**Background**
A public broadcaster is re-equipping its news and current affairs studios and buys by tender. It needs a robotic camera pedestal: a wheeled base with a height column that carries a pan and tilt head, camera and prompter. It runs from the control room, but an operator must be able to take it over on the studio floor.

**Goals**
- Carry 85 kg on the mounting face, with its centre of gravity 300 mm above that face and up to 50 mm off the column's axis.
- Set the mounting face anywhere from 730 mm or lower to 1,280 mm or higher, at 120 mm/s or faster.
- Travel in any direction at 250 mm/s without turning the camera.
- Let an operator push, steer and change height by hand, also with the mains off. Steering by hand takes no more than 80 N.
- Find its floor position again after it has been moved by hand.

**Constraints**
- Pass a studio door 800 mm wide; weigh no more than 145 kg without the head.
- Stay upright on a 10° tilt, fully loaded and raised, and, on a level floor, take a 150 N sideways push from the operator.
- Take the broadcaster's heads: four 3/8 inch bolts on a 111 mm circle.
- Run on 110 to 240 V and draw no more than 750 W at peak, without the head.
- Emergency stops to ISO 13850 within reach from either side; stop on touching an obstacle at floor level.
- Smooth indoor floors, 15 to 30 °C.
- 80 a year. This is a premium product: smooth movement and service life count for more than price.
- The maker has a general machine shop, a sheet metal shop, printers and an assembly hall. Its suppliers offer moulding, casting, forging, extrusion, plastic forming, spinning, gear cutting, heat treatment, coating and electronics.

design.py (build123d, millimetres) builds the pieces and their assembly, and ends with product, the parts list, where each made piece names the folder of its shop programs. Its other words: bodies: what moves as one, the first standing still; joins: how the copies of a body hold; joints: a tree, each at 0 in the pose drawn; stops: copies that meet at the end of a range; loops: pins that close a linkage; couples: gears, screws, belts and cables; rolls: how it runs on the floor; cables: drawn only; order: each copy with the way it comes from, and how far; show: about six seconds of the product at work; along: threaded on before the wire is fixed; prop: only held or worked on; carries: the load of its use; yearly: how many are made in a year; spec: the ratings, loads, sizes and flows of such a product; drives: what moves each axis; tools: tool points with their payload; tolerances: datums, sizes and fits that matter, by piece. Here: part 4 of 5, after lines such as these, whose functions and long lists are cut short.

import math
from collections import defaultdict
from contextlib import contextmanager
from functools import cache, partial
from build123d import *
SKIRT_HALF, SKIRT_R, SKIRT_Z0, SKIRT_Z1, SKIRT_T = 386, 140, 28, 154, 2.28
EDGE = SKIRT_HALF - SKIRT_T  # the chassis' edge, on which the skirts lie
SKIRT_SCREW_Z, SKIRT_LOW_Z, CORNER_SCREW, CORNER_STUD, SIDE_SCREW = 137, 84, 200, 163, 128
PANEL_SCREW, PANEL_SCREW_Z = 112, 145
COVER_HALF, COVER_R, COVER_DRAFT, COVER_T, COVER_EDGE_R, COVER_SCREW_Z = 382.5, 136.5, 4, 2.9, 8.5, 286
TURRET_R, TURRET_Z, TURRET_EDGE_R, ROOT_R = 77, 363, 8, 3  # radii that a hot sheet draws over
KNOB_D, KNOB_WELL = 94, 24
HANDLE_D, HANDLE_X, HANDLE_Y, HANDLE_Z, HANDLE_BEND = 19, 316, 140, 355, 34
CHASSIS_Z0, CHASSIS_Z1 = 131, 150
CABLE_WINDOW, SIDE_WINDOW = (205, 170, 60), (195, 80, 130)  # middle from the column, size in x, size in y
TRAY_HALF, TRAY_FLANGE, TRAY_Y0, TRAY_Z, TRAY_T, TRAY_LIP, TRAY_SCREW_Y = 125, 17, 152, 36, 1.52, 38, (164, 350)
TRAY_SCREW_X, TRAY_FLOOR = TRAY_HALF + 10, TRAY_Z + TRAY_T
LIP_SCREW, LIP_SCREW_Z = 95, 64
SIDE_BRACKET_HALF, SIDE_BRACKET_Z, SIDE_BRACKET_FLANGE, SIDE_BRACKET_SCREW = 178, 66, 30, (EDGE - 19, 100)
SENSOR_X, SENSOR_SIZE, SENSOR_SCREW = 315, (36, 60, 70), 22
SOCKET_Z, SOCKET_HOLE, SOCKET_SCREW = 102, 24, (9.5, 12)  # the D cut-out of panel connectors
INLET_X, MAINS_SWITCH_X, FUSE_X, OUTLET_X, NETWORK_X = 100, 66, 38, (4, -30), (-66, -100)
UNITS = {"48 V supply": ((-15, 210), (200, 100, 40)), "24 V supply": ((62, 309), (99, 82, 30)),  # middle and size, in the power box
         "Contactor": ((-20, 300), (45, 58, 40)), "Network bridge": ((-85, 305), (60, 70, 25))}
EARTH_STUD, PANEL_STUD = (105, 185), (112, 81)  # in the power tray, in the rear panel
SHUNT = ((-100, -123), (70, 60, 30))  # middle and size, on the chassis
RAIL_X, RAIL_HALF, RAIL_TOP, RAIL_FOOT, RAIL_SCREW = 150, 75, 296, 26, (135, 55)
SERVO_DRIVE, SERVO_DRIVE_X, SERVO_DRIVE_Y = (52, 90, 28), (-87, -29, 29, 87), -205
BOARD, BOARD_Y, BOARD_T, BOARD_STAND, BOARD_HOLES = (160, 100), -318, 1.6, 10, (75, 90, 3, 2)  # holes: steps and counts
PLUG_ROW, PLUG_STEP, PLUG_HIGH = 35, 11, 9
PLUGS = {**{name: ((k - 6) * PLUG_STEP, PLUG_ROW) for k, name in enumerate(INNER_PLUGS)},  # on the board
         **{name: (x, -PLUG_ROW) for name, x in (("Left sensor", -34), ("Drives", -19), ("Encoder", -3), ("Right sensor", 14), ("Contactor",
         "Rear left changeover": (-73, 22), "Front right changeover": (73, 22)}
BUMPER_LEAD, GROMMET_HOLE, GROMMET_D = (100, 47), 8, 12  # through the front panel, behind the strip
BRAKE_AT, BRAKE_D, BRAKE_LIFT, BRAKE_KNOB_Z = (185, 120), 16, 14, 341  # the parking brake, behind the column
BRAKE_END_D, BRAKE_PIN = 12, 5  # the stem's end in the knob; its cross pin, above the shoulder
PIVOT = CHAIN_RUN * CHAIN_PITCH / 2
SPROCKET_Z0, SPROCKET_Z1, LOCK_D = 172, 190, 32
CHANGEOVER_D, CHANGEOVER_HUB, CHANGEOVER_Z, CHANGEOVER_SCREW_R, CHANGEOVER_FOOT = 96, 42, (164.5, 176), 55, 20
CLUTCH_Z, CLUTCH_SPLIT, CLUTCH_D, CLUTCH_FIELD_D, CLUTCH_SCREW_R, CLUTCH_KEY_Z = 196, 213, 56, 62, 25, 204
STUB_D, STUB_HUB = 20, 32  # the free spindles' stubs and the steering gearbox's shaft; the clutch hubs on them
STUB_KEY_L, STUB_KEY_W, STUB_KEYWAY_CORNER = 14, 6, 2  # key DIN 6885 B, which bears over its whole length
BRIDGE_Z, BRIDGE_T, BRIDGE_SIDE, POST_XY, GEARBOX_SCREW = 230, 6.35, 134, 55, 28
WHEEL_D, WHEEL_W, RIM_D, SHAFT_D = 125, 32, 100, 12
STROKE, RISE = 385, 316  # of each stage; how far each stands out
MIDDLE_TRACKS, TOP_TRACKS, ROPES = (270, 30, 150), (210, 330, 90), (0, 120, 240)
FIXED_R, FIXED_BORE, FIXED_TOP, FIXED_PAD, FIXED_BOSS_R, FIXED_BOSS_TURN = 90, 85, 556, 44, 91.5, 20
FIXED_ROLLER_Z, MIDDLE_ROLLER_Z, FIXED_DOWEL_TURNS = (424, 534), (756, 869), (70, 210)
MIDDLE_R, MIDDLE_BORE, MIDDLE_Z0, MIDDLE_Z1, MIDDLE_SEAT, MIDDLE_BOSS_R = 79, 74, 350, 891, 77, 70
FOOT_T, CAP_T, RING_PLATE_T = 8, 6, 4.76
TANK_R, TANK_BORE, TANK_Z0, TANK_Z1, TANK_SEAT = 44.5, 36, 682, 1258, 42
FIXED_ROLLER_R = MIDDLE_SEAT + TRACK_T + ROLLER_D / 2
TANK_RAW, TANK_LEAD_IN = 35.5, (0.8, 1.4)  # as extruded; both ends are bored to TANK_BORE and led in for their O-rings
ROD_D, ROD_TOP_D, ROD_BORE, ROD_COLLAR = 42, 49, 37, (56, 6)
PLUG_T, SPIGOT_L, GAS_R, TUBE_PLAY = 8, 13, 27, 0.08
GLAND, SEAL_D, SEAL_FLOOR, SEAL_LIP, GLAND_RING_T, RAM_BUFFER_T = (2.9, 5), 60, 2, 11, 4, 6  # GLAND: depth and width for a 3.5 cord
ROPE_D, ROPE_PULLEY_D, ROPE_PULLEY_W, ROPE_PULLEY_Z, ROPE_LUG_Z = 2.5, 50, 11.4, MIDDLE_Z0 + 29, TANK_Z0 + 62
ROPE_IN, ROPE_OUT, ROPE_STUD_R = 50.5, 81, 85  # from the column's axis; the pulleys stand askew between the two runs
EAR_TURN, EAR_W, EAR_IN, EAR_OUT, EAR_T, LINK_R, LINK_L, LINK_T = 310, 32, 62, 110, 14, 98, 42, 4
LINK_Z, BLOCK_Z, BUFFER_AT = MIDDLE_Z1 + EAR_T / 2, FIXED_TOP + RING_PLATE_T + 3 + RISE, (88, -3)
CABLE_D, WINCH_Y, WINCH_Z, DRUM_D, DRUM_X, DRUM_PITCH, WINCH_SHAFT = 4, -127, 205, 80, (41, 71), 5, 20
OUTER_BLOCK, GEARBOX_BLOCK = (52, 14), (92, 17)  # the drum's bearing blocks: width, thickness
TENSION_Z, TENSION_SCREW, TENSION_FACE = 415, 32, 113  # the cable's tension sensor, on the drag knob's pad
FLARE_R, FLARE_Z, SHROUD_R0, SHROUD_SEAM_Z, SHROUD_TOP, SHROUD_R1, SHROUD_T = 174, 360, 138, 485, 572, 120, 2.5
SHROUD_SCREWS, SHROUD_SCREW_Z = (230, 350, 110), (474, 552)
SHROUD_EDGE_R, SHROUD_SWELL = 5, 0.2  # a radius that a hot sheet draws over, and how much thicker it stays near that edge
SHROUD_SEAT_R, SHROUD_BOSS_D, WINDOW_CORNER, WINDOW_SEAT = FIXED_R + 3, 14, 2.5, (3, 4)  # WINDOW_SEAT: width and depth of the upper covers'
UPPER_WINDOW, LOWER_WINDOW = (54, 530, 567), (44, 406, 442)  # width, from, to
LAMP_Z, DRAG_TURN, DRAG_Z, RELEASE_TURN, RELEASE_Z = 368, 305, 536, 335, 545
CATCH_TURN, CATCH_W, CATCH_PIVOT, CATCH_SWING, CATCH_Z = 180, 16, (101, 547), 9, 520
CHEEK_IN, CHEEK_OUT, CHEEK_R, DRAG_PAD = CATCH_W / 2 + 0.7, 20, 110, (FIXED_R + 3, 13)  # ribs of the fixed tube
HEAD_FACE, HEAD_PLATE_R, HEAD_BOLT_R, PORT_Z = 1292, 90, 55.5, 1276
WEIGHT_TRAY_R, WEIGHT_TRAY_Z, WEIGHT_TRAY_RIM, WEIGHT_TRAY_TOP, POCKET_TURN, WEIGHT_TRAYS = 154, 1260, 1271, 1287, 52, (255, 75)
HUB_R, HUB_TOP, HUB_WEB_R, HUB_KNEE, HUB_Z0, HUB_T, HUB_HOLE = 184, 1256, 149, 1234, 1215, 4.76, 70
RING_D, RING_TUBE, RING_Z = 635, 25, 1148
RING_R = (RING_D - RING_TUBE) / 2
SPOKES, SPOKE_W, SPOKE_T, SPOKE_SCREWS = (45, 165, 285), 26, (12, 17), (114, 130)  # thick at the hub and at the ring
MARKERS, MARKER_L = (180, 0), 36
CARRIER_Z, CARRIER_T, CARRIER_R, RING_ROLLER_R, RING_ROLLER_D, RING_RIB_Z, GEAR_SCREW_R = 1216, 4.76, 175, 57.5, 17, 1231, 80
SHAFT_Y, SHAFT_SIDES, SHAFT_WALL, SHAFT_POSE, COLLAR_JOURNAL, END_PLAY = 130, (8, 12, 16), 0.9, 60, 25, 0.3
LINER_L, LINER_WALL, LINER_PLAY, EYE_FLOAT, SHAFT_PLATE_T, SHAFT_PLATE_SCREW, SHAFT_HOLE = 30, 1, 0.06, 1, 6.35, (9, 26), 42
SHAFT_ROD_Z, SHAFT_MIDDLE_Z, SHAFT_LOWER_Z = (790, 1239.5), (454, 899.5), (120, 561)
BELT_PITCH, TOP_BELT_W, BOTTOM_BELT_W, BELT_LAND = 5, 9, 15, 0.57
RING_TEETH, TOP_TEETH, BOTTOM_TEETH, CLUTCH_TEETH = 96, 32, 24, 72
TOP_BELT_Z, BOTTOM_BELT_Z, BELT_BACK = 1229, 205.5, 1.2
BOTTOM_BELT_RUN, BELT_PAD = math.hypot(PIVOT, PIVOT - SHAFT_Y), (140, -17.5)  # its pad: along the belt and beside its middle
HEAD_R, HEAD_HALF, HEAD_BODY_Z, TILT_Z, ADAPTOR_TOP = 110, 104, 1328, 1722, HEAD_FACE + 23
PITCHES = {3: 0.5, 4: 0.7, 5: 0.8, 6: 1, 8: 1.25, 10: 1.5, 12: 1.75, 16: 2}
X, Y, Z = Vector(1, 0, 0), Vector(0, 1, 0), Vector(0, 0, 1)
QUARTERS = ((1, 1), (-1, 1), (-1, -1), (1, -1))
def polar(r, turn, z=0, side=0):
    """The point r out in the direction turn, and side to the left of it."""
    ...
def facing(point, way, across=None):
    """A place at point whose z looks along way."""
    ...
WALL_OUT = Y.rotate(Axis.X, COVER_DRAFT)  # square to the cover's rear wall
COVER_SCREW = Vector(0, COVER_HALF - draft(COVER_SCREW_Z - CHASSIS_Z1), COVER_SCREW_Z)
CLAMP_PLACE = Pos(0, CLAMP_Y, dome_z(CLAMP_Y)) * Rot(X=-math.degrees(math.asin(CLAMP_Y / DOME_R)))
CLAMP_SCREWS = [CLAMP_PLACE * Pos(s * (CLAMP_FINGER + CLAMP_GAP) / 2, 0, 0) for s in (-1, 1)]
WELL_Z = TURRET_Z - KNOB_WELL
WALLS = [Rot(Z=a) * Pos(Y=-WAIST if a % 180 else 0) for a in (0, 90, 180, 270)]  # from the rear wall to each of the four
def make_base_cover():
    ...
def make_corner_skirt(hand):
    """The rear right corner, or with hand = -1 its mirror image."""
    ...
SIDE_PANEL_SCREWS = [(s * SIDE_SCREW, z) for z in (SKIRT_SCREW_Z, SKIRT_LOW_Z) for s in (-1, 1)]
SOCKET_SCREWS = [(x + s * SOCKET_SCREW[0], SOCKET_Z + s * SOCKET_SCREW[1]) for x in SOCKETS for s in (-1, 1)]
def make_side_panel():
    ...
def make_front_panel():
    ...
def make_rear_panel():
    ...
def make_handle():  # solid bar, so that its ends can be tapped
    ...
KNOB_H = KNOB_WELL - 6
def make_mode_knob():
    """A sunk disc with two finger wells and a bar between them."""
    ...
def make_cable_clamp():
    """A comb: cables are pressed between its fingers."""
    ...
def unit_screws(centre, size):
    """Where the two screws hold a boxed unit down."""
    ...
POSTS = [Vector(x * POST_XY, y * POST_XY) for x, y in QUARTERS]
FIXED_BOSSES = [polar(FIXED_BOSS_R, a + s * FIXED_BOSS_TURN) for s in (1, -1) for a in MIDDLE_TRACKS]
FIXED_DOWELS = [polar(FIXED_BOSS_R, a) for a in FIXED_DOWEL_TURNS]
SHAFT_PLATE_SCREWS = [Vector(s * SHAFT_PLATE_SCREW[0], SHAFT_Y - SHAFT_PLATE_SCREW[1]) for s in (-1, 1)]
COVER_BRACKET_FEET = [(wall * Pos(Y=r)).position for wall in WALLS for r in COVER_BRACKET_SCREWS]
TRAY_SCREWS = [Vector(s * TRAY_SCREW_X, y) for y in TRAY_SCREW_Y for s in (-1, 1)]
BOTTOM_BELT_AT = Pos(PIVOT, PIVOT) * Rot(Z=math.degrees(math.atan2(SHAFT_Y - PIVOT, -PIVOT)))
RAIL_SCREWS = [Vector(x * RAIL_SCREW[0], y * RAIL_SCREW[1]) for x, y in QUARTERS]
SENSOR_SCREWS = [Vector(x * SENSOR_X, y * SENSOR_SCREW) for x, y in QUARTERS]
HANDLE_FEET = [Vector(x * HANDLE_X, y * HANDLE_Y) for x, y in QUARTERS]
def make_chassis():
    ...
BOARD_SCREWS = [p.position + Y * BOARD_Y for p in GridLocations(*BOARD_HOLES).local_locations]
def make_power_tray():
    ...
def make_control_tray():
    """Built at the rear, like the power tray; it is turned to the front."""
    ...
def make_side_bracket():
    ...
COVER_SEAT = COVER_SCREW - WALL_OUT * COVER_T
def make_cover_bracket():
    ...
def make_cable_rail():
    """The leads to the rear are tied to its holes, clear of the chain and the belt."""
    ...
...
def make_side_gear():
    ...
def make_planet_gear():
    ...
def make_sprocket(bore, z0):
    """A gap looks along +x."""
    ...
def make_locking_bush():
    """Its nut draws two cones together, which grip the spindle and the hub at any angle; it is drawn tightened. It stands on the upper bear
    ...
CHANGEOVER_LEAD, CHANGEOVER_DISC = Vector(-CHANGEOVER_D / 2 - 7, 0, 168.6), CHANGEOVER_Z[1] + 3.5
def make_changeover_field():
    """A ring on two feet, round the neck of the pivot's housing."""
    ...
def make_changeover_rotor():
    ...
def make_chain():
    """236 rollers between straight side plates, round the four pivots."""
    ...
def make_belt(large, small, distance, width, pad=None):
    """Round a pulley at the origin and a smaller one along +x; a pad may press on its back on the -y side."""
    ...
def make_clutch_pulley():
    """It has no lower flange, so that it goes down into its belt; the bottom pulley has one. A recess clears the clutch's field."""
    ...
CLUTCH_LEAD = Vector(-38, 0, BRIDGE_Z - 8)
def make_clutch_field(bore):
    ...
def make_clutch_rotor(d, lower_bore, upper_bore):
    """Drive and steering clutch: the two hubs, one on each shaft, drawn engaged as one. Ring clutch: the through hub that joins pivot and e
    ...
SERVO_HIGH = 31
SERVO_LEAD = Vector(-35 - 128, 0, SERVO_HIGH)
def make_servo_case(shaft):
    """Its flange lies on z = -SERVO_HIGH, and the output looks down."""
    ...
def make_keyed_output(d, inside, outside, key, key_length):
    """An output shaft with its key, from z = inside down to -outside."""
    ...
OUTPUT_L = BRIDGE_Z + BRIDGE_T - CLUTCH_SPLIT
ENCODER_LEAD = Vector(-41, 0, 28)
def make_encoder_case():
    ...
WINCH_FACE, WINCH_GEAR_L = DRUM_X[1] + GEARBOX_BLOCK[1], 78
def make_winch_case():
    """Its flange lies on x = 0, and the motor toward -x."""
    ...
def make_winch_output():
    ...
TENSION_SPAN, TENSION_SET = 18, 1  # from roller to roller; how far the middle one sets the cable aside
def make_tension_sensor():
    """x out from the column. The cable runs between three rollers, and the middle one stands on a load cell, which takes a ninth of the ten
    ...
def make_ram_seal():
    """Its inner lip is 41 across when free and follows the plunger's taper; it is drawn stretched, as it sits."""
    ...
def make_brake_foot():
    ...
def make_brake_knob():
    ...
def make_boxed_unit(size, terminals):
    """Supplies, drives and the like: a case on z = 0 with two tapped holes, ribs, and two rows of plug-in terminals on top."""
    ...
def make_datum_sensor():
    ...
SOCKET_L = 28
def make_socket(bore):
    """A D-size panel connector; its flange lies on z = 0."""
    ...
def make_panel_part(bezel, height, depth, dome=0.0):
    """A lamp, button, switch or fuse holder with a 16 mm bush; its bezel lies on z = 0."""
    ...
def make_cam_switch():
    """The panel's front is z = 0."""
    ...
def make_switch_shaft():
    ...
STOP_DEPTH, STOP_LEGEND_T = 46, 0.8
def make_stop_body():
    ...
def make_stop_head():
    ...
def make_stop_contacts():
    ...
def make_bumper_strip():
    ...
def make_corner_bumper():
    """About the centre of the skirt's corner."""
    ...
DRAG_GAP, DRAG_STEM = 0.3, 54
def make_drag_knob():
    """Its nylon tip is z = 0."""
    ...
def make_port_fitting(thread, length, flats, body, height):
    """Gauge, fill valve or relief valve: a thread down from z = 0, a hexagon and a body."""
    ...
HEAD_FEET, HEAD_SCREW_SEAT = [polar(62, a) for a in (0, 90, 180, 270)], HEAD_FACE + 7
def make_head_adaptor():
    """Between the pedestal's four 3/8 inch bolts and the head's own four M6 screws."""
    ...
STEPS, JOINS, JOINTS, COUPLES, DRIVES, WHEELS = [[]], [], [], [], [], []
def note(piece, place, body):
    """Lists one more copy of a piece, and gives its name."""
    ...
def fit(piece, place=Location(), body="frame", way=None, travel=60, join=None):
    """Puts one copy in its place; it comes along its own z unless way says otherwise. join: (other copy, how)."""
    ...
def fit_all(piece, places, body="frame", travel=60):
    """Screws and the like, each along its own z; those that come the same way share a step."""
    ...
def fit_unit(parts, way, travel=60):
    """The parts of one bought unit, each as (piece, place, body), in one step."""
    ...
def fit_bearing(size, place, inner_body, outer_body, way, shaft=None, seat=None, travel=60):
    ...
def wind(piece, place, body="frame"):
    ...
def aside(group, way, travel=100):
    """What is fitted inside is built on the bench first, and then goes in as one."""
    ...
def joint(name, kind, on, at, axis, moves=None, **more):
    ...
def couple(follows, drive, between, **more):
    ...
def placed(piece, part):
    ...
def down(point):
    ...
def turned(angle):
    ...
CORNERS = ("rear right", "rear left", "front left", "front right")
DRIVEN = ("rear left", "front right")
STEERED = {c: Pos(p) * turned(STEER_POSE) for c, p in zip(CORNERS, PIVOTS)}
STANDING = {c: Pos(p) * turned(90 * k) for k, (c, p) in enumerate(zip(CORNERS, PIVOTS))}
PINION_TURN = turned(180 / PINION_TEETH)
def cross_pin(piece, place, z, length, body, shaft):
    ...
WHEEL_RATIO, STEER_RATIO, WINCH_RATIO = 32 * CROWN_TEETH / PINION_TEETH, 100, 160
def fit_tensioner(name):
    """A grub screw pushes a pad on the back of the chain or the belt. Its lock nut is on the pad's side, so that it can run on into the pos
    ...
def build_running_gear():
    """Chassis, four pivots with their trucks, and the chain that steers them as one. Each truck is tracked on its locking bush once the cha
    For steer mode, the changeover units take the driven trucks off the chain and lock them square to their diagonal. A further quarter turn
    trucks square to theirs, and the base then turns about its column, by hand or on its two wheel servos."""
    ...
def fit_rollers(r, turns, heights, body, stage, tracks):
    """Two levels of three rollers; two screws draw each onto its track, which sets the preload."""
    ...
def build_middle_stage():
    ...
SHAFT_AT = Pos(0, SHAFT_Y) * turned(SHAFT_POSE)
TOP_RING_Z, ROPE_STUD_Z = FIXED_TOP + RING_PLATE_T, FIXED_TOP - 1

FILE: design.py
def build_column():
    for p in FIXED_DOWELS:
        fit("Dowel 6x20", Pos(p + Z * (CHASSIS_Z1 - 10)), join=("Chassis-1", "press"))
    fit("Fixed tube")
    fit_all("Cap screw M6x35", [down(p + Z * CHASSIS_Z0) for p in FIXED_BOSSES], travel=140)
    with aside("stages", Z, 240):
        tracks = build_middle_stage()
    fit_rollers(FIXED_ROLLER_R, MIDDLE_TRACKS, FIXED_ROLLER_Z, "frame", "height", tracks)
    at, out = turned(DRAG_TURN) * Pos(Z=TENSION_Z), polar(1, DRAG_TURN)
    fit("Tension sensor", at, way=out)
    fit_all("Cap screw M4x30", [at * facing((TENSION_FACE, 0, s * TENSION_SCREW), X) for s in (-1, 1)])
    fit("Shaft plate", Pos(Z=CHASSIS_Z0 - SHAFT_PLATE_T), way=-Z)
    fit_all("Cap screw M5x25", [Pos(p + Z * CHASSIS_Z1) for p in SHAFT_PLATE_SCREWS])
    with aside("lower steering shaft", Z):
        tube = fit("Shaft lower tube", SHAFT_AT, "steering shaft")
        fit("Large liner", SHAFT_AT * Pos(Z=SHAFT_LOWER_Z[1]), "steering shaft", join=(tube, "glue"))
        fit("Bottom pulley", SHAFT_AT * Pos(Z=BOTTOM_BELT_Z), "steering shaft", -Z, 110, (tube, "glue"))
        fit("Large collar", SHAFT_AT * down((0, 0, CHASSIS_Z0)), "steering shaft", join=(tube, "glue"))
        fit("Large collar", SHAFT_AT * Pos(Z=FIXED_TOP - SHAFT_PLATE_T - END_PLAY), "steering shaft", join=(tube, "glue"))
    wind("Bottom belt", BOTTOM_BELT_AT * Pos(Z=BOTTOM_BELT_Z))  # dropped over the shaft and the rear right spindle while both are open at the top
    with aside("top ring", Z, 720):
        fit("Top ring", Pos(Z=FIXED_TOP))
        fit("Shaft plate", Pos(Z=FIXED_TOP - SHAFT_PLATE_T), way=-Z)
        fit_all("Button screw M5x12", [Pos(p + Z * TOP_RING_Z) for p in SHAFT_PLATE_SCREWS])
        for a in ROPES:  # the nuts stay in the open, and set each rope's share of the load
            fit("Rope stud", Pos(polar(ROPE_STUD_R, a, ROPE_STUD_Z)), way=-Z)
            fit("Lock nut M4", Pos(polar(ROPE_STUD_R, a, TOP_RING_Z)))
    fit_all("Countersunk screw M5x16", [Pos(p + Z * TOP_RING_Z) for p in FIXED_BOSSES[:3]], travel=720)
    with aside("middle steering shaft", Z, 130):
        tube = fit("Shaft middle tube", SHAFT_AT, "shaft middle")
        fit("Small liner", SHAFT_AT * Pos(Z=SHAFT_MIDDLE_Z[1]), "shaft middle", join=(tube, "glue"))
        fit("Small collar", SHAFT_AT * Pos(Z=MIDDLE_Z1), "shaft middle", join=(tube, "glue"))
    # The ropes double the middle stage's stroke: the head face goes from 660 to 1430 above the floor.
    joint("height", "slide", "frame", (0, 0, FIXED_TOP), Z, moves="middle", range=[-RISE, STROKE - RISE])
    joint("top stage", "slide", "middle", (0, 0, MIDDLE_Z1), Z, moves="top", range=[-RISE, STROKE - RISE])
    COUPLES.append({"follows": "top stage", "drive": "height", "ratio": 1, "cable": True})


def build_drives():
    """Over each pivot, a bridge with a clutch and a servo or the encoder. 
    Without power the drive and steering clutches are open and the ring clutch is closed, which is manual mode; in robotic mode the ring spins freely"""
    for c in CORNERS:
        at, body = STANDING[c], f"{c} input" if c in DRIVEN else f"{c} truck"
        spin, top = STEERED[c] * PINION_TURN if c in DRIVEN else STEERED[c], Z * (BRIDGE_Z + BRIDGE_T)
        fit_all("Bridge post", [at * Pos(p + Z * CHASSIS_Z1) for p in POSTS])
        with aside(f"{c} drive", Z):
            fit("Motor bridge", at * Pos(Z=BRIDGE_Z))
            clutch = "Drive clutch" if c in DRIVEN else "Steering clutch" if c == "front left" else "Ring clutch"
            armature = [("Ring clutch armature", spin * Pos(Z=CLUTCH_Z), body)] if c == "rear right" else []
            fit_unit([(f"{clutch} field", at, "frame"), (f"{clutch} rotor", spin, body), *armature], -Z)
            fit_all("Countersunk screw M4x12", [at * Pos(top + Y * s * CLUTCH_SCREW_R) for s in (-1, 1)])
            unit = "Wheel servo" if c in DRIVEN else "Steering servo" if c == "front left" else "Steering encoder"
            parts = fit_unit([(f"{unit} case", at * Pos(top + Z * SERVO_HIGH * (c != "rear right")), "frame"), (f"{unit} output", spin * Pos(top), body)], Z)
            fit_all("Cap screw M6x16", [at * down(p + Z * BRIDGE_Z) for p in GEARBOX_SCREWS])
            if c == "rear right":
                fit("Clutch pulley", spin * Pos(Z=BOTTOM_BELT_Z), body, -Z, join=("Ring clutch armature-1", "glue"))
        fit_all("Cap screw M8x20", [at * Pos(p + top) for p in POSTS])
        if c in DRIVEN:
            DRIVES.append({"joint": f"{c} axle", "by": parts, "rated": round(0.32 * WHEEL_RATIO * 0.8), "peak": 30, "speed": round(18000 / WHEEL_RATIO), "brake": True, "with": "steer"})
        elif c == "front left":
            DRIVES.append({"joint": "steer", "by": parts, "rated": int(0.32 * STEER_RATIO * 0.8), "peak": 30, "speed": 18000 / STEER_RATIO, "brake": True})
    fit_tensioner("belt")
    joint("steering shaft", "hinge", "frame", (0, SHAFT_Y, FIXED_TOP), Z)
    couple("steering shaft", "rear right truck", ["Bottom pulley-1", "Clutch pulley-1"], belt="Bottom belt-1")


def fit_boxed_unit(piece, centre, size):
    fit(piece, Pos(*centre, TRAY_FLOOR), travel=110)
    fit_all("Button screw M4x8", [down(p + Z * TRAY_Z) for p in unit_screws(centre, size)])


def fit_earth_stud(at, sheet, thick):
    """at: on the sheet's outer face, looking in."""
    fit("Clinch stud M5x12", at, way=-Plane(at).z_dir, join=(sheet, "press"))
    fit("Earth tag", at * Pos(Z=thick))
    fit("Lock nut M5", at * Pos(Z=thick + 1))


def build_electrics():
    """Power box and control box are drawers under the chassis, between the trucks."""
    fit("Shunt regulator", Pos(*SHUNT[0], CHASSIS_Z1))
    fit_all("Cap screw M4x25", [down(p + Z * CHASSIS_Z0) for p in unit_screws(*SHUNT)], travel=140)
    fit_all("Cable rail", [turned(0), turned(180)], travel=160)
    fit_all("Button screw M5x12", [Pos(p + Z * (CHASSIS_Z1 + TRAY_T)) for p in RAIL_SCREWS], travel=160)
    fit_all("Shoulder screw", [down(p * s + Z * CHASSIS_Z0) for s in (1, -1) for p in TRAY_SCREWS[:2]], travel=140)
    with aside("power box", Y, 250):
        tray = fit("Power tray")
        for s in (-1, 1):
            fit("Clinch nut M5", facing((s * LIP_SCREW, EDGE - TRAY_T, LIP_SCREW_Z), -Y), travel=20, join=(tray, "press"))
        fit_earth_stud(Pos(*EARTH_STUD, TRAY_Z), tray, TRAY_T)
        for piece, unit in UNITS.items():
            fit_boxed_unit(piece, *unit)
    with aside("control box", -Y, 250):
        tray = fit("Control tray", turned(180))
        fit("Grommet", facing((BUMPER_LEAD[0], -EDGE, BUMPER_LEAD[1]), -Y), travel=20, join=(tray, "snap"))
        for p in BOARD_SCREWS:
            fit("Clinch standoff M3x10", Pos(p + Z * TRAY_Z), way=-Z, join=(tray, "press"))
        for x in SERVO_DRIVE_X:
            fit_boxed_unit("Servo drive", (x, SERVO_DRIVE_Y), SERVO_DRIVE)
        fit("Control board", Pos(0, BOARD_Y, TRAY_Z + BOARD_STAND), travel=110)
        fit_all("Button screw M3x6", [Pos(p + Z * (TRAY_Z + BOARD_STAND + BOARD_T)) for p in BOARD_SCREWS], travel=100)
    fit_all("Button screw M5x12", [down(p * s + Z * (CHASSIS_Z0 - TRAY_T)) for s in (1, -1) for p in TRAY_SCREWS[2:]], travel=140)
    for a in (0, 180):
        fit("Datum sensor", turned(a) * Pos(SENSOR_X, 0, CHASSIS_Z0), way=-Z, travel=140)
        with aside(f"side bracket {a}", -Z, 140):
            bracket = fit("Side bracket", turned(a))
            for s in (-1, 1):
                fit("Clinch nut M5", turned(a) * facing((EDGE - SKIRT_T, s * SIDE_SCREW, SKIRT_LOW_Z), -X), join=(bracket, "press"))
    fit_all("Cap screw M4x25", [Pos(p + Z * CHASSIS_Z1) for p in SENSOR_SCREWS])
    fit_all("Button screw M5x12", [down((x * SIDE_BRACKET_SCREW[0], y * SIDE_BRACKET_SCREW[1], CHASSIS_Z0 - SKIRT_T)) for x, y in QUARTERS], travel=140)


def fit_panel_part(piece, at, wall):
    """From the front, with its nut from behind."""
    name = fit(piece, at, travel=40)
    fit("Panel nut M16", at * down((0, 0, -wall)), travel=30)
    return name

def build_covers():
    for k, wall in enumerate(WALLS, 1):
        with aside(f"cover bracket {k}", Z):
            bracket = fit("Cover bracket", wall)
            fit("Clinch nut M5", wall * facing(COVER_SEAT - WALL_OUT * SKIRT_T, -WALL_OUT), join=(bracket, "press"))
    fit_all("Button screw M5x12", [Pos(p + Z * (CHASSIS_Z1 + SKIRT_T)) for p in COVER_BRACKET_FEET], travel=150)
    with aside("base cover", Z, 1150):
        fit("Base cover")
        for k, x in enumerate((-PIVOT, PIVOT), 1):
            at, button, knob = Pos(x, -PIVOT, TURRET_Z + STOP_LEGEND_T), f"stop button {k}", ("mode knob", "changeover knob")[k - 1]
            fit("Stop legend", Pos(x, -PIVOT, TURRET_Z))
            fit_unit([("Stop button body", at, "frame"), ("Stop button head", at, button)], Z)
            fit("Stop button nut", down((x, -PIVOT, TURRET_Z - COVER_T)), travel=250)
            fit("Stop button contacts", at, way=-Z, travel=250)
            joint(button, "slide", "frame", at.position, -Z, range=[0, 5], holds_by=[f"Stop button body-{k}", f"Stop button head-{k}"])
            at = Pos(x, PIVOT, WELL_Z)
            switch = fit_unit([("Cam switch body", at, "frame"), ("Cam switch shaft", at, knob)], -Z, 250)
            fit("Panel nut M16", at)
            fit("Mode knob", at * Pos(Z=KNOB_WELL - KNOB_H), knob, join=(switch[1], "press"))  # the shaft's knob spring bites into the square
            joint(knob, "hinge", "frame", at.position, Z, range=[0, 90], holds_by=switch)
        fit("Cable clamp", CLAMP_PLACE)
        fit_all("Button screw M4x12", [p * Pos(Z=4) for p in CLAMP_SCREWS])
        fit_all("Nut M4", [p * down((0, 0, -COVER_T - 0.1)) for p in CLAMP_SCREWS], travel=200)
    fit_all("Button screw M5x12", [wall * facing(COVER_SCREW, WALL_OUT) for wall in WALLS])
    foot = fit("Brake foot", Pos(*BRAKE_AT), "parking brake", -Z, 360)  # screwed down on the floor, it holds the unplugged pedestal
    fit("Brake knob", Pos(*BRAKE_AT, BRAKE_KNOB_Z), "parking brake")
    cross_pin("Spring pin 4x20", Pos(*BRAKE_AT), BRAKE_KNOB_Z + BRAKE_PIN, 20, "parking brake", foot)
    joint("parking brake", "screw", "frame", (*BRAKE_AT, CHASSIS_Z1), -Z, pitch=PITCHES[BRAKE_D], range=[0, 360 * BRAKE_LIFT / PITCHES[BRAKE_D]])
    for s in (-1, 1):
        fit("Handle", Pos(X=s * HANDLE_X), travel=230)
    fit_all("Cap screw M8x35", [down(p + Z * CHASSIS_Z0) for p in HANDLE_FEET], travel=140)
    for k, (x, y) in enumerate(QUARTERS):
        with aside(f"{CORNERS[k]} skirt", X * x):
            skirt = fit("Corner skirt A" if x == y else "Corner skirt B", turned(0 if y > 0 else 180))
            fit("Clinch stud M5x12", facing((x * SKIRT_HALF, y * CORNER_STUD, SKIRT_LOW_Z), X * -x), way=X * x, join=(skirt, "press"))
            fit("Corner bumper", turned(90 * k) * Pos(SKIRT_HALF - SKIRT_R, SKIRT_HALF - SKIRT_R, SKIRT_Z0), way=(x, y, 0), join=(skirt, "glue"))
        fit("Nut M5", facing((x * (EDGE - SKIRT_T), y * CORNER_STUD, SKIRT_LOW_Z), X * -x), travel=15)
        fit("Button screw M5x12", facing((x * CORNER_SCREW, y * SKIRT_HALF, SKIRT_SCREW_Z), Y * y))
    for piece, a, screws in (("Rear panel", 0, [(s * LIP_SCREW, LIP_SCREW_Z) for s in (-1, 1)]), ("Side panel", 90, SIDE_PANEL_SCREWS), ("Front panel", 180, []), ("Side panel", 270, SIDE_PANEL_SCREWS)):
        out = Y.rotate(Axis.Z, a)
        with aside(f"panel {a}", out):
            panel = fit(piece, turned(a))
            fit("Bumper strip", turned(a + 90) * Pos(Z=SKIRT_Z0), way=out, join=(panel, "glue"))
            if piece == "Rear panel":
                for socket, places in (("Mains inlet", [INLET_X]), ("Mains outlet", OUTLET_X), ("Network socket", NETWORK_X)):
                    fit_all(socket, [facing((x, SKIRT_HALF, SOCKET_Z), Y, X) for x in places])
                fit_all("Button screw M3x10", [facing((x, SKIRT_HALF + 2, z), Y) for x, z in SOCKET_SCREWS])
                fit_all("Lock nut M3", [facing((x, EDGE, z), -Y) for x, z in SOCKET_SCREWS])
                fit_earth_stud(facing((PANEL_STUD[0], SKIRT_HALF, PANEL_STUD[1]), -Y), panel, SKIRT_T)
                fit_panel_part("Mains switch", facing((MAINS_SWITCH_X, SKIRT_HALF, SOCKET_Z), Y), SKIRT_T)
                fit_panel_part("Fuse holder", facing((FUSE_X, SKIRT_HALF, SOCKET_Z), Y), SKIRT_T)
        screws = screws if piece == "Side panel" else [*screws, *[(s * PANEL_SCREW, PANEL_SCREW_Z) for s in (-1, 1)]]
        fit_all("Button screw M5x12", [turned(a) * facing((x, SKIRT_HALF, z), Y) for x, z in screws])


def build_shrouds():
    wall = SHROUD_T + 0.45  # the nuts bear on the curved wall with their corners
    with aside("lower shroud", Z, 960):
        lower = fit("Lower shroud")
        for a in SHROUD_SCREWS[1:]:
            fit("Lower shroud boss", turned(a), way=-polar(1, a), travel=20, join=(lower, "glue"))
        for lamp in LAMPS:
            fit_panel_part("Warning lamp", lamp, wall)
    with aside("upper shroud", Z, 800):
        upper = fit("Upper shroud")
        for a in SHROUD_SCREWS:
            fit("Upper shroud boss", turned(a), way=-polar(1, a), travel=20, join=(upper, "glue"))
        fit_panel_part("Release button", RELEASE, wall + SHROUD_SWELL)
        fit("Stem bush", STEM_BUSH, join=(upper, "glue"))
    fit_all("Cap screw M4x8", [facing(polar(SHROUD_SEAT_R, a, z), polar(1, a)) for z, turns in zip(SHROUD_SCREW_Z, (SHROUD_SCREWS[1:], SHROUD_SCREWS)) for a in turns])
    out, side = polar(1, CATCH_TURN), polar(0, CATCH_TURN, 0, 1)
    pivot = polar(CATCH_PIVOT[0], CATCH_TURN, CATCH_PIVOT[1])
    STEPS[-1].append({"put": [catch := note("Catch", facing(side * (CATCH_W / 2), -side, out), "catch")], "path": [out * 10.5, Z * 85]})
    washers = [fit("Wave washer M8", facing(pivot + side * s * (CATCH_W / 2 + 0.1), side * s), way=Z) for s in (-1, 1)]
    fit("Hardened dowel 8x40", facing(pivot + side * CHEEK_OUT, -side), travel=100, join=("Fixed tube-1", "press"))  # through the window beside it
    joint("catch", "hinge", "frame", pivot, side, range=[0, CATCH_SWING], after={"height": -RISE}, holds_by=[washers[0], catch])
    for a in MIDDLE_TRACKS:  # on peelable tape, so that the rollers can be reached
        out = Plane(window_place(UPPER_WINDOW, a)).z_dir
        fit("Lower shroud cover", turned(a), way=out, join=(lower, "glue"))
        fit("Upper shroud cover", turned(a), way=out, join=(upper, "glue"))
    tip = polar(MIDDLE_R + DRAG_GAP, DRAG_TURN, DRAG_Z)
    fit("Drag knob", facing(tip, polar(1, DRAG_TURN)), "drag knob", travel=80)
    joint("drag knob", "screw", "frame", polar(FIXED_R - 2, DRAG_TURN, DRAG_Z), -polar(1, DRAG_TURN), pitch=PITCHES[8], range=[0, round(360 * DRAG_GAP / PITCHES[8])])
    with aside("middle cap", Z, 380):
        fit("Middle cap", Pos(Z=MIDDLE_Z1), "middle")
        block = fit("Cable block", turned(EAR_TURN), "middle", -Z)
        fit_all("Countersunk screw M4x25", [Pos(polar(p.X, EAR_TURN, MIDDLE_Z1 + EAR_T, p.Y)) for p in BLOCK_SCREWS], "middle")
        fit("Buffer", turned(EAR_TURN) * Pos(*BUFFER_AT, BLOCK_Z), "middle", -Z, join=(block, "glue"))
        at = facing(polar(LINK_R, EAR_TURN, LINK_Z, -EAR_W / 2), polar(0, EAR_TURN, 0, -1), polar(1, EAR_TURN))
        fit("Cable link", at, "middle")
        fit("Button screw M8x25", at * Pos(Z=LINK_T), "middle")
        fit("Grub screw M4x8", facing(LINK_LOCK + Z * MIDDLE_Z1, polar(1, EAR_TURN)), "middle")
    fit_all("Countersunk screw M5x16", [Pos(p + Z * (MIDDLE_Z1 + CAP_T)) for p in MIDDLE_BOSSES], "middle", 380)
    fit("Small collar", SHAFT_AT * down((0, 0, MIDDLE_Z1 + CAP_T + END_PLAY)), "shaft middle", Z, join=("Shaft middle tube-1", "glue"))


def build_steering_head():
    """Head plate, hub, ring, gear and carrier, built upside down on the bench."""
    fit("Head plate", body="top")
    fit("O-ring 66x3.5", Pos(Z=TANK_Z1 - SPIGOT_L / 2), "top", -Z)
    for piece, a in zip(("Pressure gauge", "Fill valve"), PORTS):
        fit(piece, facing(polar(HEAD_PLATE_R, a, PORT_Z), polar(1, a)), "top")
    for p in RING_ROLLERS:
        fit("Roller post", Pos(p + Z * CARRIER_TOP), "top", -Z)
    with aside("hub", -Z):
        fit("Steering hub", body="ring")
        with aside("ring", -Z, 130):
            ring = fit("Steering ring", Pos(Z=RING_Z), "ring")
            for a in SPOKES:
                fit("Spoke", facing((0, 0, 0), polar(0, a, 0, -1), polar(1, a)), "ring", polar(-1, a, 1), join=(ring, "weld"))  # TIG
        fit_all("Button screw M5x12", [Pos(polar(r, a, HUB_TOP)) for a in SPOKES for r in SPOKE_SCREWS], "ring")
        gear = fit("Ring gear", body="ring", way=-Z, travel=140)
        fit_all("Button screw M4x10", [Pos(p + Z * HUB_TOP) for p in GEAR_SCREWS], "ring")
        for k, p in enumerate(RING_ROLLERS, 1):
            roller = note("Ring roller", Pos(p + Z * CARRIER_TOP), f"ring roller {k}")
            STEPS[-1].append({"put": [roller], "path": [-p.normalized() * 12, Z * 60]})
            joint(f"ring roller {k}", "hinge", "top", p + Z * RING_RIB_Z, Z)
            couple(f"ring roller {k}", "ring", [roller, gear], friction=True)
    belt = wind("Top belt", Pos(Z=TOP_BELT_Z) * turned(90), "top")  # laid round the gear while the hub is open; the top pulley enters it with its unflanged end
    with aside("carrier", -Z, 140):
        carrier = fit("Carrier plate", Pos(Z=CARRIER_Z), "top")
        inner, outer = fit_bearing("6802", SHAFT_AT * Pos(Z=CARRIER_Z), "shaft rod", "top", Z)
        JOINS.append([outer, carrier, "glue"])  # retaining compound
        pulley = fit("Top pulley", SHAFT_AT, "shaft rod", join=(inner, "glue"))  # retaining compound: the sliding shaft pushes it up as the column comes down
        rod = fit("Shaft rod", SHAFT_AT, "shaft rod", -Z)
        cross_pin("Spring pin 3x20", SHAFT_AT, SHAFT_PIN_Z, 20, "shaft rod", rod)
        for a in (22, 158, 282):
            fit("Buffer", Pos(polar(62, a, CARRIER_Z)), "top", -Z, join=(carrier, "glue"))
    fit_all("Countersunk screw M5x50", [down(p + Z * CARRIER_Z) for p in RING_ROLLERS], "top", 140)
    joint("shaft middle", "slide", "steering shaft", (0, SHAFT_Y, FIXED_TOP), Z, range=[-RISE, STROKE - RISE])
    joint("shaft rod", "slide", "shaft middle", (0, SHAFT_Y, MIDDLE_Z1), Z, range=[-RISE, STROKE - RISE])
    joint("ring", "hinge", "top", (0, 0, RING_RIB_Z), Z)
    couple("ring", "steering shaft", [gear, pulley], belt=belt)


def build_top():
    with aside("steering head", Z, 480):
        build_steering_head()
    fit_all("Cap screw M5x40", [Pos(p + Z * TANK_SCREW_SEAT) for p in TANK_SCREWS], "top")
    for a in WEIGHT_TRAYS:
        tray = fit("Weight tray", turned(a), "top", travel=50)
        fit_all("Countersunk screw M4x12", [facing(polar(WEIGHT_TRAY_SEAT, a + s * POCKET_TURN, WEIGHT_TRAY_SCREW_Z), polar(1, a + s * POCKET_TURN)) for s in (-1, 1)], "top", 80)
        for k in (-1, 0, 1):
            fit("Trim weight", turned(a + k * POCKET_TURN) * Pos(Z=WEIGHT_TRAY_FLOOR), "top", join=(tray, "rests"))
    for a in MARKERS:
        fit("Direction marker", turned(a + MARKER_ARC / 2) * facing((RING_R, 0, RING_Z), -Y, X), "ring", polar(1, a), join=("Steering ring-1", "clamp"))
    with aside("head", Z):
        fit("Head adaptor", body="top")
        head = fit_unit([("Head base", Location(), "top"), ("Head yoke", Location(), "pan"), ("Head cradle", Location(), "tilt")], Z)
        fit_all("Head screw", [down(p + Z * HEAD_SCREW_SEAT) for p in HEAD_FEET], "top")
    for p in HEAD_BOLTS:
        STEPS[-1].append({"put": [note("Head bolt", down(p + Z * TANK_Z1), "top")], "path": [Z * -190, p * 7]})
    joint("pan", "hinge", "top", (0, 0, HEAD_BODY_Z + 20), Z, range=[-179, 179], holds_by=head[:2])
    joint("tilt", "hinge", "pan", (140, 0, TILT_Z), X, range=[-50, 50], holds_by=head[1:])


build_running_gear()
build_column()
build_drives()
build_electrics()
build_covers()
build_shrouds()
build_top()

# ---------------------------------------------------------------- ropes and wiring
# Galvanised wire ropes 7 x 19, each on twenty of its diameters. The 4 mm height cable breaks at 11.4 kN. It carries up to 610 N in use, and 2300 N if the
# fully charged column is stripped of its load off the catch. The three 2.5 mm ropes break at 4.4 kN; each carries up to 570 N in use, and 850 N then.
WIRE = polar(LINK_R, EAR_TURN, 0, -EAR_W / 2 - LINK_T / 2)
CABLES = [{"d": CABLE_D, "finish": "zinc steel", "through": [["winch", (WIRE.X, WINCH_Y + DRUM_D / 2, WINCH_Z), Z], ["frame", WIRE + Z * (WINCH_Z + DRUM_D), Z],
    *[["frame", WIRE + polar(0, DRAG_TURN, TENSION_Z + z, shift), Z] for shift, z in ((0, -TENSION_SPAN), (TENSION_SET, 0), (0, TENSION_SPAN))], ["middle", WIRE + Z * (LINK_Z - LINK_END), Z]]}]
CABLES += [{"d": ROPE_D, "finish": "zinc steel", "through": [
    ["frame", polar(ROPE_STUD_R, a, ROPE_STUD_Z - ROPE_STUD_L), -Z], ["middle", outer + Z * ROPE_PULLEY_Z, -Z], ["middle", fork.origin + Z * (ROPE_PULLEY_Z - ROPE_PULLEY_D / 2), -fork.x_dir],
    ["middle", inner + Z * ROPE_PULLEY_Z, Z], ["top", inner + Z * (ROPE_LUG_Z + LUG_H / 2), Z]]} for a, (outer, inner), fork in zip(ROPES, ROPE_RUNS, FORKS)]


def lead(d, colour, *corners):
    """A fixed cable through corners, each rounded to 3.2 diameters."""
    p = [Vector(c) for c in corners]
    ways = [(b - a).normalized() for a, b in zip(p, p[1:])]
    through = [(p[0], ways[0])]
    for corner, before, after in zip(p[1:], ways, ways[1:]):
        back = 3.2 * d * math.tan(math.radians(before.get_angle(after) / 2))
        through += [(corner - before * back, before), (corner + after * back, after)]
    CABLES.append({"d": d, "finish": f"{colour} plastic", "through": [["frame", at, way] for at, way in [*through, (p[-1], ways[-1])]]})


def terminal(centre, size, x, row):
    """On a boxed unit: x from its middle, in the rear (1) or front (-1) row."""
    return Vector(centre[0] + x, centre[1] + row * (size[1] / 2 - 7), TRAY_FLOOR + size[2])


def level(point, z):
    return Vector(point.X, point.Y, z)


def arch(d, colour, start, end, z, *between):
    """Up from one terminal, along at the height z, and down into another."""
    lead(d, colour, start, level(start, z), *[(*p, z) for p in between], level(end, z), end)


def plug(name):
    return Vector(PLUGS[name][0], BOARD_Y + PLUGS[name][1], TRAY_Z + BOARD_STAND + BOARD_T + PLUG_HIGH)


def upstairs(name, z, *corners):
    """From a plug of the control board, up through the chassis' front window to the height z, and on."""
    start = plug(name)
    lane = Vector(start.X, -CABLE_WINDOW[0] - (18 if start.Y > BOARD_Y else 8))
    over = 92 if start.Y > BOARD_Y else 102
    lead(4, "grey", start, level(start, over), level(lane, over), level(lane, z), *corners)


def wire_power_box():
    back, z = SKIRT_HALF - SOCKET_L, SOCKET_Z
    supply, small, contactor, bridge = [partial(terminal, *unit) for unit in UNITS.values()]
    tag = Vector(*EARTH_STUD, TRAY_FLOOR + 1.7)
    for colour, a, b, y in (("brown", (INLET_X - 4, back, z + 5), (FUSE_X, back - 2, z + 4), back - 30), ("brown", (FUSE_X, back - 2, z - 4), (MAINS_SWITCH_X - 3, back - 2, z - 4), back - 16),
                            ("blue", (INLET_X - 4, back, z - 4), (MAINS_SWITCH_X + 3, back - 2, z - 4), back - 16)):
        lead(3, colour, a, (a[0], y, a[2]), (b[0], y, b[2]), b)
    lead(3, "green", (INLET_X + 5, back, z), level(tag + Y * 35, z), tag + Y * 35, tag + Y * 7.5)
    lead(3, "green", tag - Y * 7.5, tag - Y * 26, level(tag - Y * 26, z), level(supply(70, -1), z), supply(70, -1))
    lead(3, "green", (PANEL_STUD[0], SKIRT_HALF - 12, PANEL_STUD[1]), (PANEL_STUD[0], 350, 77), (116, 260, 74), level(tag, 74), level(tag, TRAY_Z + 12))
    first, second = [Vector(x + 5, back, z - 7) for x in OUTLET_X]  # the outlets' earth pins
    stud = Vector(PANEL_STUD[0] - 7.5, EDGE - 2, PANEL_STUD[1])
    lead(3, "green", second, second - Y * 12, first - Y * 12, first)
    lead(3, "green", first, first - Y * 18, level(first + Vector(17, -18), stud.Z), stud - X * 35, stud)
    for d, colour, start, end in ((5, "black", (MAINS_SWITCH_X, back - 2, z + 4), small(4, -1)), (6.5, "black", (OUTLET_X[0], back, z), supply(19, 1)), (6.5, "black", (OUTLET_X[1], back, z), contactor(-10, 1)),
                                  (5, "blue", (NETWORK_X[0], back, z), bridge(19, 1)), (5, "blue", (NETWORK_X[1], back, z), bridge(-15, 1))):
        lead(d, colour, start, level(end, start[2]), end)
    arch(6, "black", small(-20, -1), supply(5, 1), 116)
    arch(5, "black", supply(-40, 1), contactor(10, 1), 118)
    arch(6, "red", supply(-25, -1), contactor(-14, -1), 104)
    arch(4, "red", small(-22, 1), bridge(6, 1), 88)
    drives = [partial(terminal, (x, SERVO_DRIVE_Y), SERVO_DRIVE) for x in SERVO_DRIVE_X]
    arch(6, "red", contactor(0, -1), drives[0](-16, -1), 114, (-103, TRAY_Y0), (-103, -TRAY_Y0))
    arch(5, "blue", bridge(0, -1), plug("Network") + Z * 8, 122, (-114, TRAY_Y0), (-114, -TRAY_Y0 - 120))
    arch(4, "red", small(23, 1), plug("Supply"), 86, (112, 280), (112, -TRAY_Y0 - 120))
    arch(4, "grey", contactor(14, -1), plug("Contactor"), 123, (100, TRAY_Y0), (100, -TRAY_Y0 - 120))
    return drives


def wire_drives(drives):
    for a, b in zip(drives, drives[1:]):
        arch(5, "red", a(8, -1), b(-10, -1), 84)
        arch(4, "violet", a(14, 1), b(-14, 1), 81)
    arch(4, "violet", plug("Drives"), drives[0](-14, 1), 110)
    start, end = drives[0](-4, -1), terminal(*SHUNT, 0, -1) + Z * (CHASSIS_Z1 - TRAY_FLOOR)
    lead(5, "red", start, level(start, 98), (-72, -205, 104), (-72, -205, 205), level(end, 205), end)
    top = BRIDGE_Z + BRIDGE_T + SERVO_LEAD.Z
    motor = {c: (STANDING[c] * Pos(SERVO_LEAD + Z * (BRIDGE_Z + BRIDGE_T))).position for c in CORNERS}
    for drive, x, c, between in ((0, -56, "rear left", [(-RAIL_X - 4, -140), (-RAIL_X - 4, 0), (-PIVOT, 20)]), (1, -22, "front left", [(-45, -PIVOT)]), (3, 56, "front right", [(RAIL_X + 4, -150), (RAIL_X + 4, -30), (PIVOT, -30)])):
        start = drives[drive](0, 1)
        lead(7, "orange", start, level(start, 88), (x, -192, 122), (x, -192, top), *[(*p, top) for p in between], motor[c])
    start, end = drives[2](0, 1), Vector(WINCH_FACE + WINCH_GEAR_L + 128, WINCH_Y, WINCH_Z)
    lead(7, "orange", start, level(start, 104), (150, -70, 104), (SIDE_WINDOW[0], -30, 104), (SIDE_WINDOW[0], -30, WINCH_Z + 4), end + Vector(25, 84, 4), end + X * 25, end)
    start, end = drives[2](20, 1), polar(TENSION_FACE - 4.5, DRAG_TURN, TENSION_Z - TENSION_SCREW - 6)
    lead(4, "grey", start, level(start, 90), (start.X, -190, 115), (start.X, -190, 260), level(end, 260), end)


def wire_controls():
    low, high, rail = CLUTCH_LEAD.Z, 284, RAIL_X + 2.3
    clutch = {c: (STANDING[c] * Pos(CLUTCH_LEAD)).position for c in CORNERS}
    upstairs("Rear left clutch", low, (-rail, -160, low), (-rail, 110, low), clutch["rear left"] - Y * 70, clutch["rear left"])
    upstairs("Front left clutch", low - 8, clutch["front left"] + X * 70, clutch["front left"])
    upstairs("Front right clutch", low, (160, -172, low), clutch["front right"] + Y * 42, clutch["front right"])
    upstairs("Ring clutch", 248, (rail, -160, 248), (rail, 100, 248), (rail - 8, 190, 238), clutch["rear right"] - X * 60, clutch["rear right"])
    end = (STANDING["rear right"] * Pos(ENCODER_LEAD + Z * (BRIDGE_Z + BRIDGE_T))).position
    upstairs("Encoder", 256, (rail, -160, 256), (rail, 100, 256), (rail, 190, end.Z), end - X * 40, end)
    (left, right), z = [(STANDING[c] * Pos(CHANGEOVER_LEAD)).position for c in DRIVEN], CHANGEOVER_LEAD.Z
    upstairs("Rear left changeover", z, (-rail, -165, z), (-rail, 110, z), left - Y * 70, left)
    upstairs("Front right changeover", z, (160, -178, z), right + Y * 25, right)
    for s, stop, knob, sensor in ((-1, "Left stop", "Mode knob", "Left sensor"), (1, "Right stop", "Changeover knob", "Right sensor")):
        end = Vector(s * (PIVOT - 14.85), -PIVOT + 10, TURRET_Z - 38)
        upstairs(stop, high + 19, level(end - X * s * 50, high + 19), end - X * s * 22, end)
        end = Vector(s * (PIVOT - 21.5), PIVOT, WELL_Z - 24)
        upstairs(knob, high + 6, (s * rail, -150, high + 6), (s * rail, 190, high + 6), level(end - X * s * 62, high + 6), end - X * s * 22, end)
        start, end = plug(sensor), Vector(s * (SENSOR_X - SENSOR_SIZE[0] / 2), 0, 96)
        lead(4, "grey", start, level(start, end.Z), (s * 118, -240, end.Z), (s * 118, -110, end.Z), end - X * s * 50, end)
    for name, a, between in (("Front lamp", 270, []), ("Right lamp", 30, [(135, -110)]), ("Left lamp", 150, [(-135, -110), (-125, 45)])):
        upstairs(name, high - 8, *[(*p, high - 8) for p in between], polar(101, a, high - 8), polar(101, a, LAMP_Z - 3), on_shroud(a, LAMP_Z, 22).position)
    upstairs("Release", high + 12, polar(104, RELEASE_TURN, high + 12), polar(104, RELEASE_TURN, RELEASE_Z - 8.5))
    start, end = plug("Bumper"), Vector(BUMPER_LEAD[0], -SKIRT_HALF, BUMPER_LEAD[1])
    lead(3, "grey", start, level(start, 78), level(end + Y * 40, 78), end + Y * 40, end)


wire_drives(wire_power_box())
wire_controls()

BLACK = "#2b2c2f paint"
WHEEL_SERVO = "servo motor 48 V 100 W with absolute encoder, power-off brake and right-angle planetary gearbox 32:1"
STEERING_SERVO = "servo motor 48 V 100 W with absolute encoder, power-off brake and right-angle planetary gearbox 100:1, output shaft 20 with square-ended key 6 x 6 x 14"
WINCH_SERVO = "servo motor 48 V 200 W with absolute encoder, power-off brake and planetary gearbox 160:1, 120 N m"
ENCODER = "absolute shaft encoder 58 mm, 14 bit, 24 V, CANopen"
DRIVE_CLUTCH = "electromagnetic tooth clutch 24 V 10 W, 50 N m, open without power"
STEERING_CLUTCH = "electromagnetic tooth clutch 24 V 10 W, 50 N m, bore 20, open without power"
RING_CLUTCH = "electromagnetic single-position tooth clutch 24 V 10 W, 50 N m, bores 20 and 12, closed without power"
CHANGEOVER = "electromagnetic single-position tooth clutch-brake 24 V 8 W, 50 N m, bore 32, with sprocket 06B-1, 24 teeth; clutched without power, braked with it"
TRACK_ROLLER = "yoke-type track roller NATR12-PP, 12 x 32 x 15"
DRUM_BEARING = "ball bearing 6806-2RS, 30 x 42 x 7"
CAM_SWITCH = "rotary cam switch 16 mm, two positions with detent, 24 V 2 A, square shaft with knob spring"
STOP_BUTTON = "emergency stop button 22 mm, low 42 mm head, twist release, 2 NC"
HEAD = "robotic pan and tilt head, 55 kg payload, with its four M6 screws"  # the pedestal's load: its own drives are not listed


def made(folder, material, finish, **more):
    return {"folder": folder, "material": material, "finish": finish, **more}


def bought(what, material, finish, grams, **more):
    return {"bought": what, "material": material, "finish": finish, "grams": grams, **more}


def thread(male, d, start, run, pitch=None):
    return {"male": male, "d": d, "pitch": pitch or PITCHES[d], "from": Vector(start), "to": Vector(start) + run}


def threads_of(holes):
    return [thread(False, h["tap"], h["at"], h["along"] * h["tap_depth"]) for h in holes]


def unit_threads(size):
    return [thread(False, 4, p, Z * 9) for p in unit_screws((0, 0), size)]


if __name__ == "__main__":
    assembly = Compound(children=[
        *placed("Chassis", make_chassis()),  # Chassis
        *placed("Base cover", make_base_cover()),  # Base cover
        *placed("Corner skirt A", make_corner_skirt(1)),  # Corner skirt A
        *placed("Corner skirt B", make_corner_skirt(-1)),  # Corner skirt B
        *placed("Side panel", make_side_panel()),  # Side panel
        *placed("Front panel", make_front_panel()),  # Front panel
        *placed("Rear panel", make_rear_panel()),  # Rear panel
        *placed("Handle", make_handle()),  # Handle
        *placed("Mode knob", make_mode_knob()),  # Mode knob
        *placed("Cable clamp", make_cable_clamp()),  # Cable clamp
        *placed("Power tray", make_power_tray()),  # Power tray
        *placed("Control tray", make_control_tray()),  # Control tray
        *placed("Side bracket", make_side_bracket()),  # Side bracket
        *placed("Cover bracket", make_cover_bracket()),  # Cover bracket

        *placed("Cable rail", make_cable_rail()),  # Cable rail
        *placed("Gearbox block", make_gearbox_block()),  # Gearbox block
        *placed("Outer block", make_winch_block(*OUTER_BLOCK, OUTER_SEAT[0])),  # Outer block
        *placed("Winch drum", make_winch_drum()),  # Winch drum
        *placed("Tensioner post", make_tensioner_post()),  # Tensioner post
        *placed("Tension pad", make_tension_pad()),  # Tension pad
        *placed("Motor bridge", make_motor_bridge()),  # Motor bridge
        *placed("Control board", make_control_board()),  # Control board
        *placed("Pivot housing", make_pivot_housing()),  # Pivot housing
        *placed("Pivot spacer", make_pivot_spacer()),  # Pivot spacer
        *placed("Drive spindle", make_drive_spindle()),  # Drive spindle
        *placed("Free spindle", make_free_spindle()),  # Free spindle
        *placed("Drive shaft", make_drive_shaft()),  # Drive shaft
        *placed("Half shaft", make_half_shaft()),  # Half shaft
        *placed("Gear case", make_gear_case()),  # Gear case
        *placed("Differential cage", make_differential_cage()),  # Differential cage
        *placed("Drive hub", make_drive_hub()),  # Drive hub
        *placed("Free hub", make_free_hub()),  # Free hub
        *placed("Free yoke", make_free_yoke()),  # Free yoke
        *placed("Free axle", make_free_axle()),  # Free axle
        *placed("Fixed tube", make_fixed_tube()),  # Fixed tube
        *placed("Top ring", make_top_ring()),  # Top ring
        *placed("Shaft plate", make_shaft_plate()),  # Shaft plate
        *placed("Roller axle", make_roller_axle()),  # Roller axle
        *placed("Track", make_track()),  # Track
        *placed("Middle tube", make_middle_tube()),  # Middle tube
        *placed("Stage cover", make_stage_cover()),  # Stage cover
        *placed("Middle foot", make_middle_foot()),  # Middle foot
        *placed("Rope pulley", make_rope_pulley()),  # Rope pulley
        *placed("Middle cap", make_middle_cap()),  # Middle cap
        *placed("Cable block", make_cable_block()),  # Cable block
        *placed("Tank tube", make_tank_tube()),  # Tank tube
        *placed("Rope lug", make_rope_lug()),  # Rope lug
        *placed("Tank plug", make_tank_plug()),  # Tank plug
        *placed("Gland ring", make_gland_ring()),  # Gland ring
        *placed("Ram rod", make_ram_rod()),  # Ram rod
        *placed("Rod cap", make_rod_cap()),  # Rod cap
        *placed("Lower shroud", make_lower_shroud()),  # Lower shroud
        *placed("Upper shroud", make_upper_shroud()),  # Upper shroud
        *placed("Lower shroud boss", make_shroud_boss(SHROUD_SCREW_Z[0])),  # Lower shroud boss
        *placed("Upper shroud boss", make_shroud_boss(SHROUD_SCREW_Z[1])),  # Upper shroud boss
        *placed("Lower shroud cover", make_lower_shroud_cover()),  # Lower shroud cover
        *placed("Upper shroud cover", make_upper_shroud_cover()),  # Upper shroud cover
        *placed("Stem bush", make_stem_bush()),  # Stem bush
        *placed("Catch", make_catch()),  # Catch
        *placed("Head plate", make_head_plate()),  # Head plate
        *placed("Weight tray", make_weight_tray()),  # Weight tray
        *placed("Trim weight", make_trim_weight()),  # Trim weight
        *placed("Steering hub", make_steering_hub()),  # Steering hub
        *placed("Spoke", make_spoke()),  # Spoke
        *placed("Steering ring", make_steering_ring()),  # Steering ring
        *placed("Direction marker", make_direction_marker()),  # Direction marker
        *placed("Carrier plate", make_carrier_plate()),  # Carrier plate
        *placed("Roller post", make_roller_post()),  # Roller post
        *placed("Ring roller", make_ring_roller()),  # Ring roller
        *placed("Ring gear", make_ring_gear()),  # Ring gear
        *placed("Top pulley", make_top_pulley()),  # Top pulley
        *placed("Bottom pulley", make_bottom_pulley()),  # Bottom pulley
        *placed("Shaft rod", make_shaft_rod()),  # Shaft rod
        *placed("Shaft middle tube", make_shaft_tube(SHAFT_SIDES[1], *SHAFT_MIDDLE_Z)),  # Shaft middle tube
        *placed("Shaft lower tube", make_shaft_tube(SHAFT_SIDES[2], *SHAFT_LOWER_Z)),  # Shaft lower tube
        *placed("Small liner", make_liner(SHAFT_SIDES[0])),  # Small liner
        *placed("Large liner", make_liner(SHAFT_SIDES[1])),  # Large liner
        *placed("Small collar", make_collar(*SMALL_COLLAR)),  # Small collar
        *placed("Large collar", make_collar(*LARGE_COLLAR)),  # Large collar
        *placed("Wheel servo case", make_servo_case(SHAFT_D)),  # Wheel servo case
        *placed("Wheel servo output", make_keyed_output(SHAFT_D, SERVO_HIGH, OUTPUT_L, 4, 14)),  # Wheel servo output
        *placed("Steering servo case", make_servo_case(STUB_D)),  # Steering servo case
        *placed("Steering servo output", make_keyed_output(STUB_D, SERVO_HIGH, OUTPUT_L, STUB_KEY_W, STUB_KEY_L)),  # Steering servo output
        *placed("Steering encoder case", make_encoder_case()),  # Steering encoder case
        *placed("Steering encoder output", make_keyed_output(SHAFT_D, SERVO_HIGH, OUTPUT_L, 4, 14)),  # Steering encoder output
        *placed("Winch servo case", make_winch_case()),  # Winch servo case
        *placed("Winch servo output", make_winch_output()),  # Winch servo output
        *placed("Drive clutch field", make_clutch_field(SHAFT_D)),  # Drive clutch field
        *placed("Drive clutch rotor", make_clutch_rotor(CLUTCH_D, SHAFT_D, SHAFT_D)),  # Drive clutch rotor
        *placed("Steering clutch field", make_clutch_field(STUB_D)),  # Steering clutch field
        *placed("Steering clutch rotor", make_clutch_rotor(CLUTCH_D, STUB_D, STUB_D)),  # Steering clutch rotor
        *placed("Ring clutch field", make_clutch_field(STUB_D)),  # Ring clutch field
        *placed("Ring clutch rotor", make_clutch_rotor(STUB_HUB, STUB_D, SHAFT_D)),  # Ring clutch rotor
        *placed("Ring clutch armature", make_sleeve(STUB_HUB + 0.1, CLUTCH_D, CLUTCH_SPLIT - CLUTCH_Z, 0.5)),  # Ring clutch armature
        *placed("Changeover field", make_changeover_field()),  # Changeover field
        *placed("Changeover rotor", make_changeover_rotor()),  # Changeover rotor
        *placed("Changeover sprocket", make_sprocket(CHANGEOVER_HUB + 0.1, CHANGEOVER_DISC + 0.3)),  # Changeover sprocket
        *placed("Bevel pinion", make_pinion()),  # Bevel pinion
        *placed("Crown wheel", make_crown_wheel()),  # Crown wheel
        *placed("Side gear", make_side_gear()),  # Side gear
        *placed("Planet gear", make_planet_gear()),  # Planet gear
        *placed("Sprocket", make_sprocket(LOCK_D, SPROCKET_Z0 + 1)),  # Sprocket
        *placed("Locking bush", make_locking_bush()),  # Locking bush
        *placed("Steering chain", make_chain()),  # Steering chain
        *placed("Clutch pulley", make_clutch_pulley()),  # Clutch pulley
        *placed("Bottom belt", make_belt(CLUTCH_TEETH, BOTTOM_TEETH, BOTTOM_BELT_RUN, BOTTOM_BELT_W, BELT_PAD)),  # Bottom belt
        *placed("Top belt", make_belt(RING_TEETH, TOP_TEETH, SHAFT_Y, TOP_BELT_W)),  # Top belt
        *placed("Tyre", make_tyre()),  # Tyre
        *placed("Flanged bush", make_bush()),  # Flanged bush
        *placed("Bridge post", make_bridge_post()),  # Bridge post
        *placed("Tank mesh", make_sleeve(ROD_COLLAR[0] + 2, 2 * TANK_RAW - 0.6, TANK_Z1 - SPIGOT_L - MESH_Z)),  # Tank mesh
        *placed("Rod mesh", make_pin(ROD_BORE, ROD_Z1 - ROD_Z0 - 10)),  # Rod mesh
        *placed("Ram seal", make_ram_seal()),  # Ram seal
        *placed("Ram buffer", make_sleeve(PLUG_BORE + 0.5, ROD_COLLAR[0] + 1.5, RAM_BUFFER_T)),  # Ram buffer
        *placed("Relief valve", make_port_fitting(6, 6, 10, 9, 13)),  # Relief valve
        *placed("Pressure gauge", make_port_fitting(10, 9, 12, 27, 20)),  # Pressure gauge
        *placed("Fill valve", make_port_fitting(10, 9, 12, 9, 26)),  # Fill valve
        *placed("Drag knob", make_drag_knob()),  # Drag knob
        *placed("Brake foot", make_brake_foot()),  # Brake foot
        *placed("Brake knob", make_brake_knob()),  # Brake knob
        *placed("Bumper strip", make_bumper_strip()),  # Bumper strip
        *placed("Corner bumper", make_corner_bumper()),  # Corner bumper
        *placed("48 V supply", make_boxed_unit(UNITS["48 V supply"][1], 150)),  # 48 V supply
        *placed("24 V supply", make_boxed_unit(UNITS["24 V supply"][1], 60)),  # 24 V supply
        *placed("Contactor", make_boxed_unit(UNITS["Contactor"][1], 40)),  # Contactor
        *placed("Network bridge", make_boxed_unit(UNITS["Network bridge"][1], 56)),  # Network bridge
        *placed("Shunt regulator", make_boxed_unit(SHUNT[1], 40)),  # Shunt regulator
        *placed("Servo drive", make_boxed_unit(SERVO_DRIVE, 46)),  # Servo drive
        *placed("Datum sensor", make_datum_sensor()),  # Datum sensor
        *placed("Tension sensor", make_tension_sensor()),  # Tension sensor
        *placed("Mains inlet", make_socket(19)),  # Mains inlet
        *placed("Mains outlet", make_socket(19)),  # Mains outlet
        *placed("Network socket", make_socket(20)),  # Network socket
        *placed("Mains switch", make_panel_part(20, 6, 30)),  # Mains switch
        *placed("Fuse holder", make_panel_part(19, 8, 30)),  # Fuse holder
        *placed("Warning lamp", make_panel_part(19, 9, 22, 7)),  # Warning lamp
        *placed("Release button", make_panel_part(20, 4, 22, 2)),  # Release button
        *placed("Panel nut M16", make_nut(16, 19, 4)),  # Panel nut M16
        *placed("Cam switch body", make_cam_switch()),  # Cam switch body
        *placed("Cam switch shaft", make_switch_shaft()),  # Cam switch shaft
        *placed("Stop button body", make_stop_body()),  # Stop button body
        *placed("Stop button head", make_stop_head()),  # Stop button head
        *placed("Stop button nut", make_sleeve(22, 29, 6)),  # Stop button nut
        *placed("Stop button contacts", make_stop_contacts()),  # Stop button contacts
        *placed("Stop legend", make_sleeve(22.3, 64, STOP_LEGEND_T)),  # Stop legend
        *placed("Earth tag", make_sleeve(5.3, 12, 1)),  # Earth tag
        *placed("Head adaptor", make_head_adaptor()),  # Head adaptor
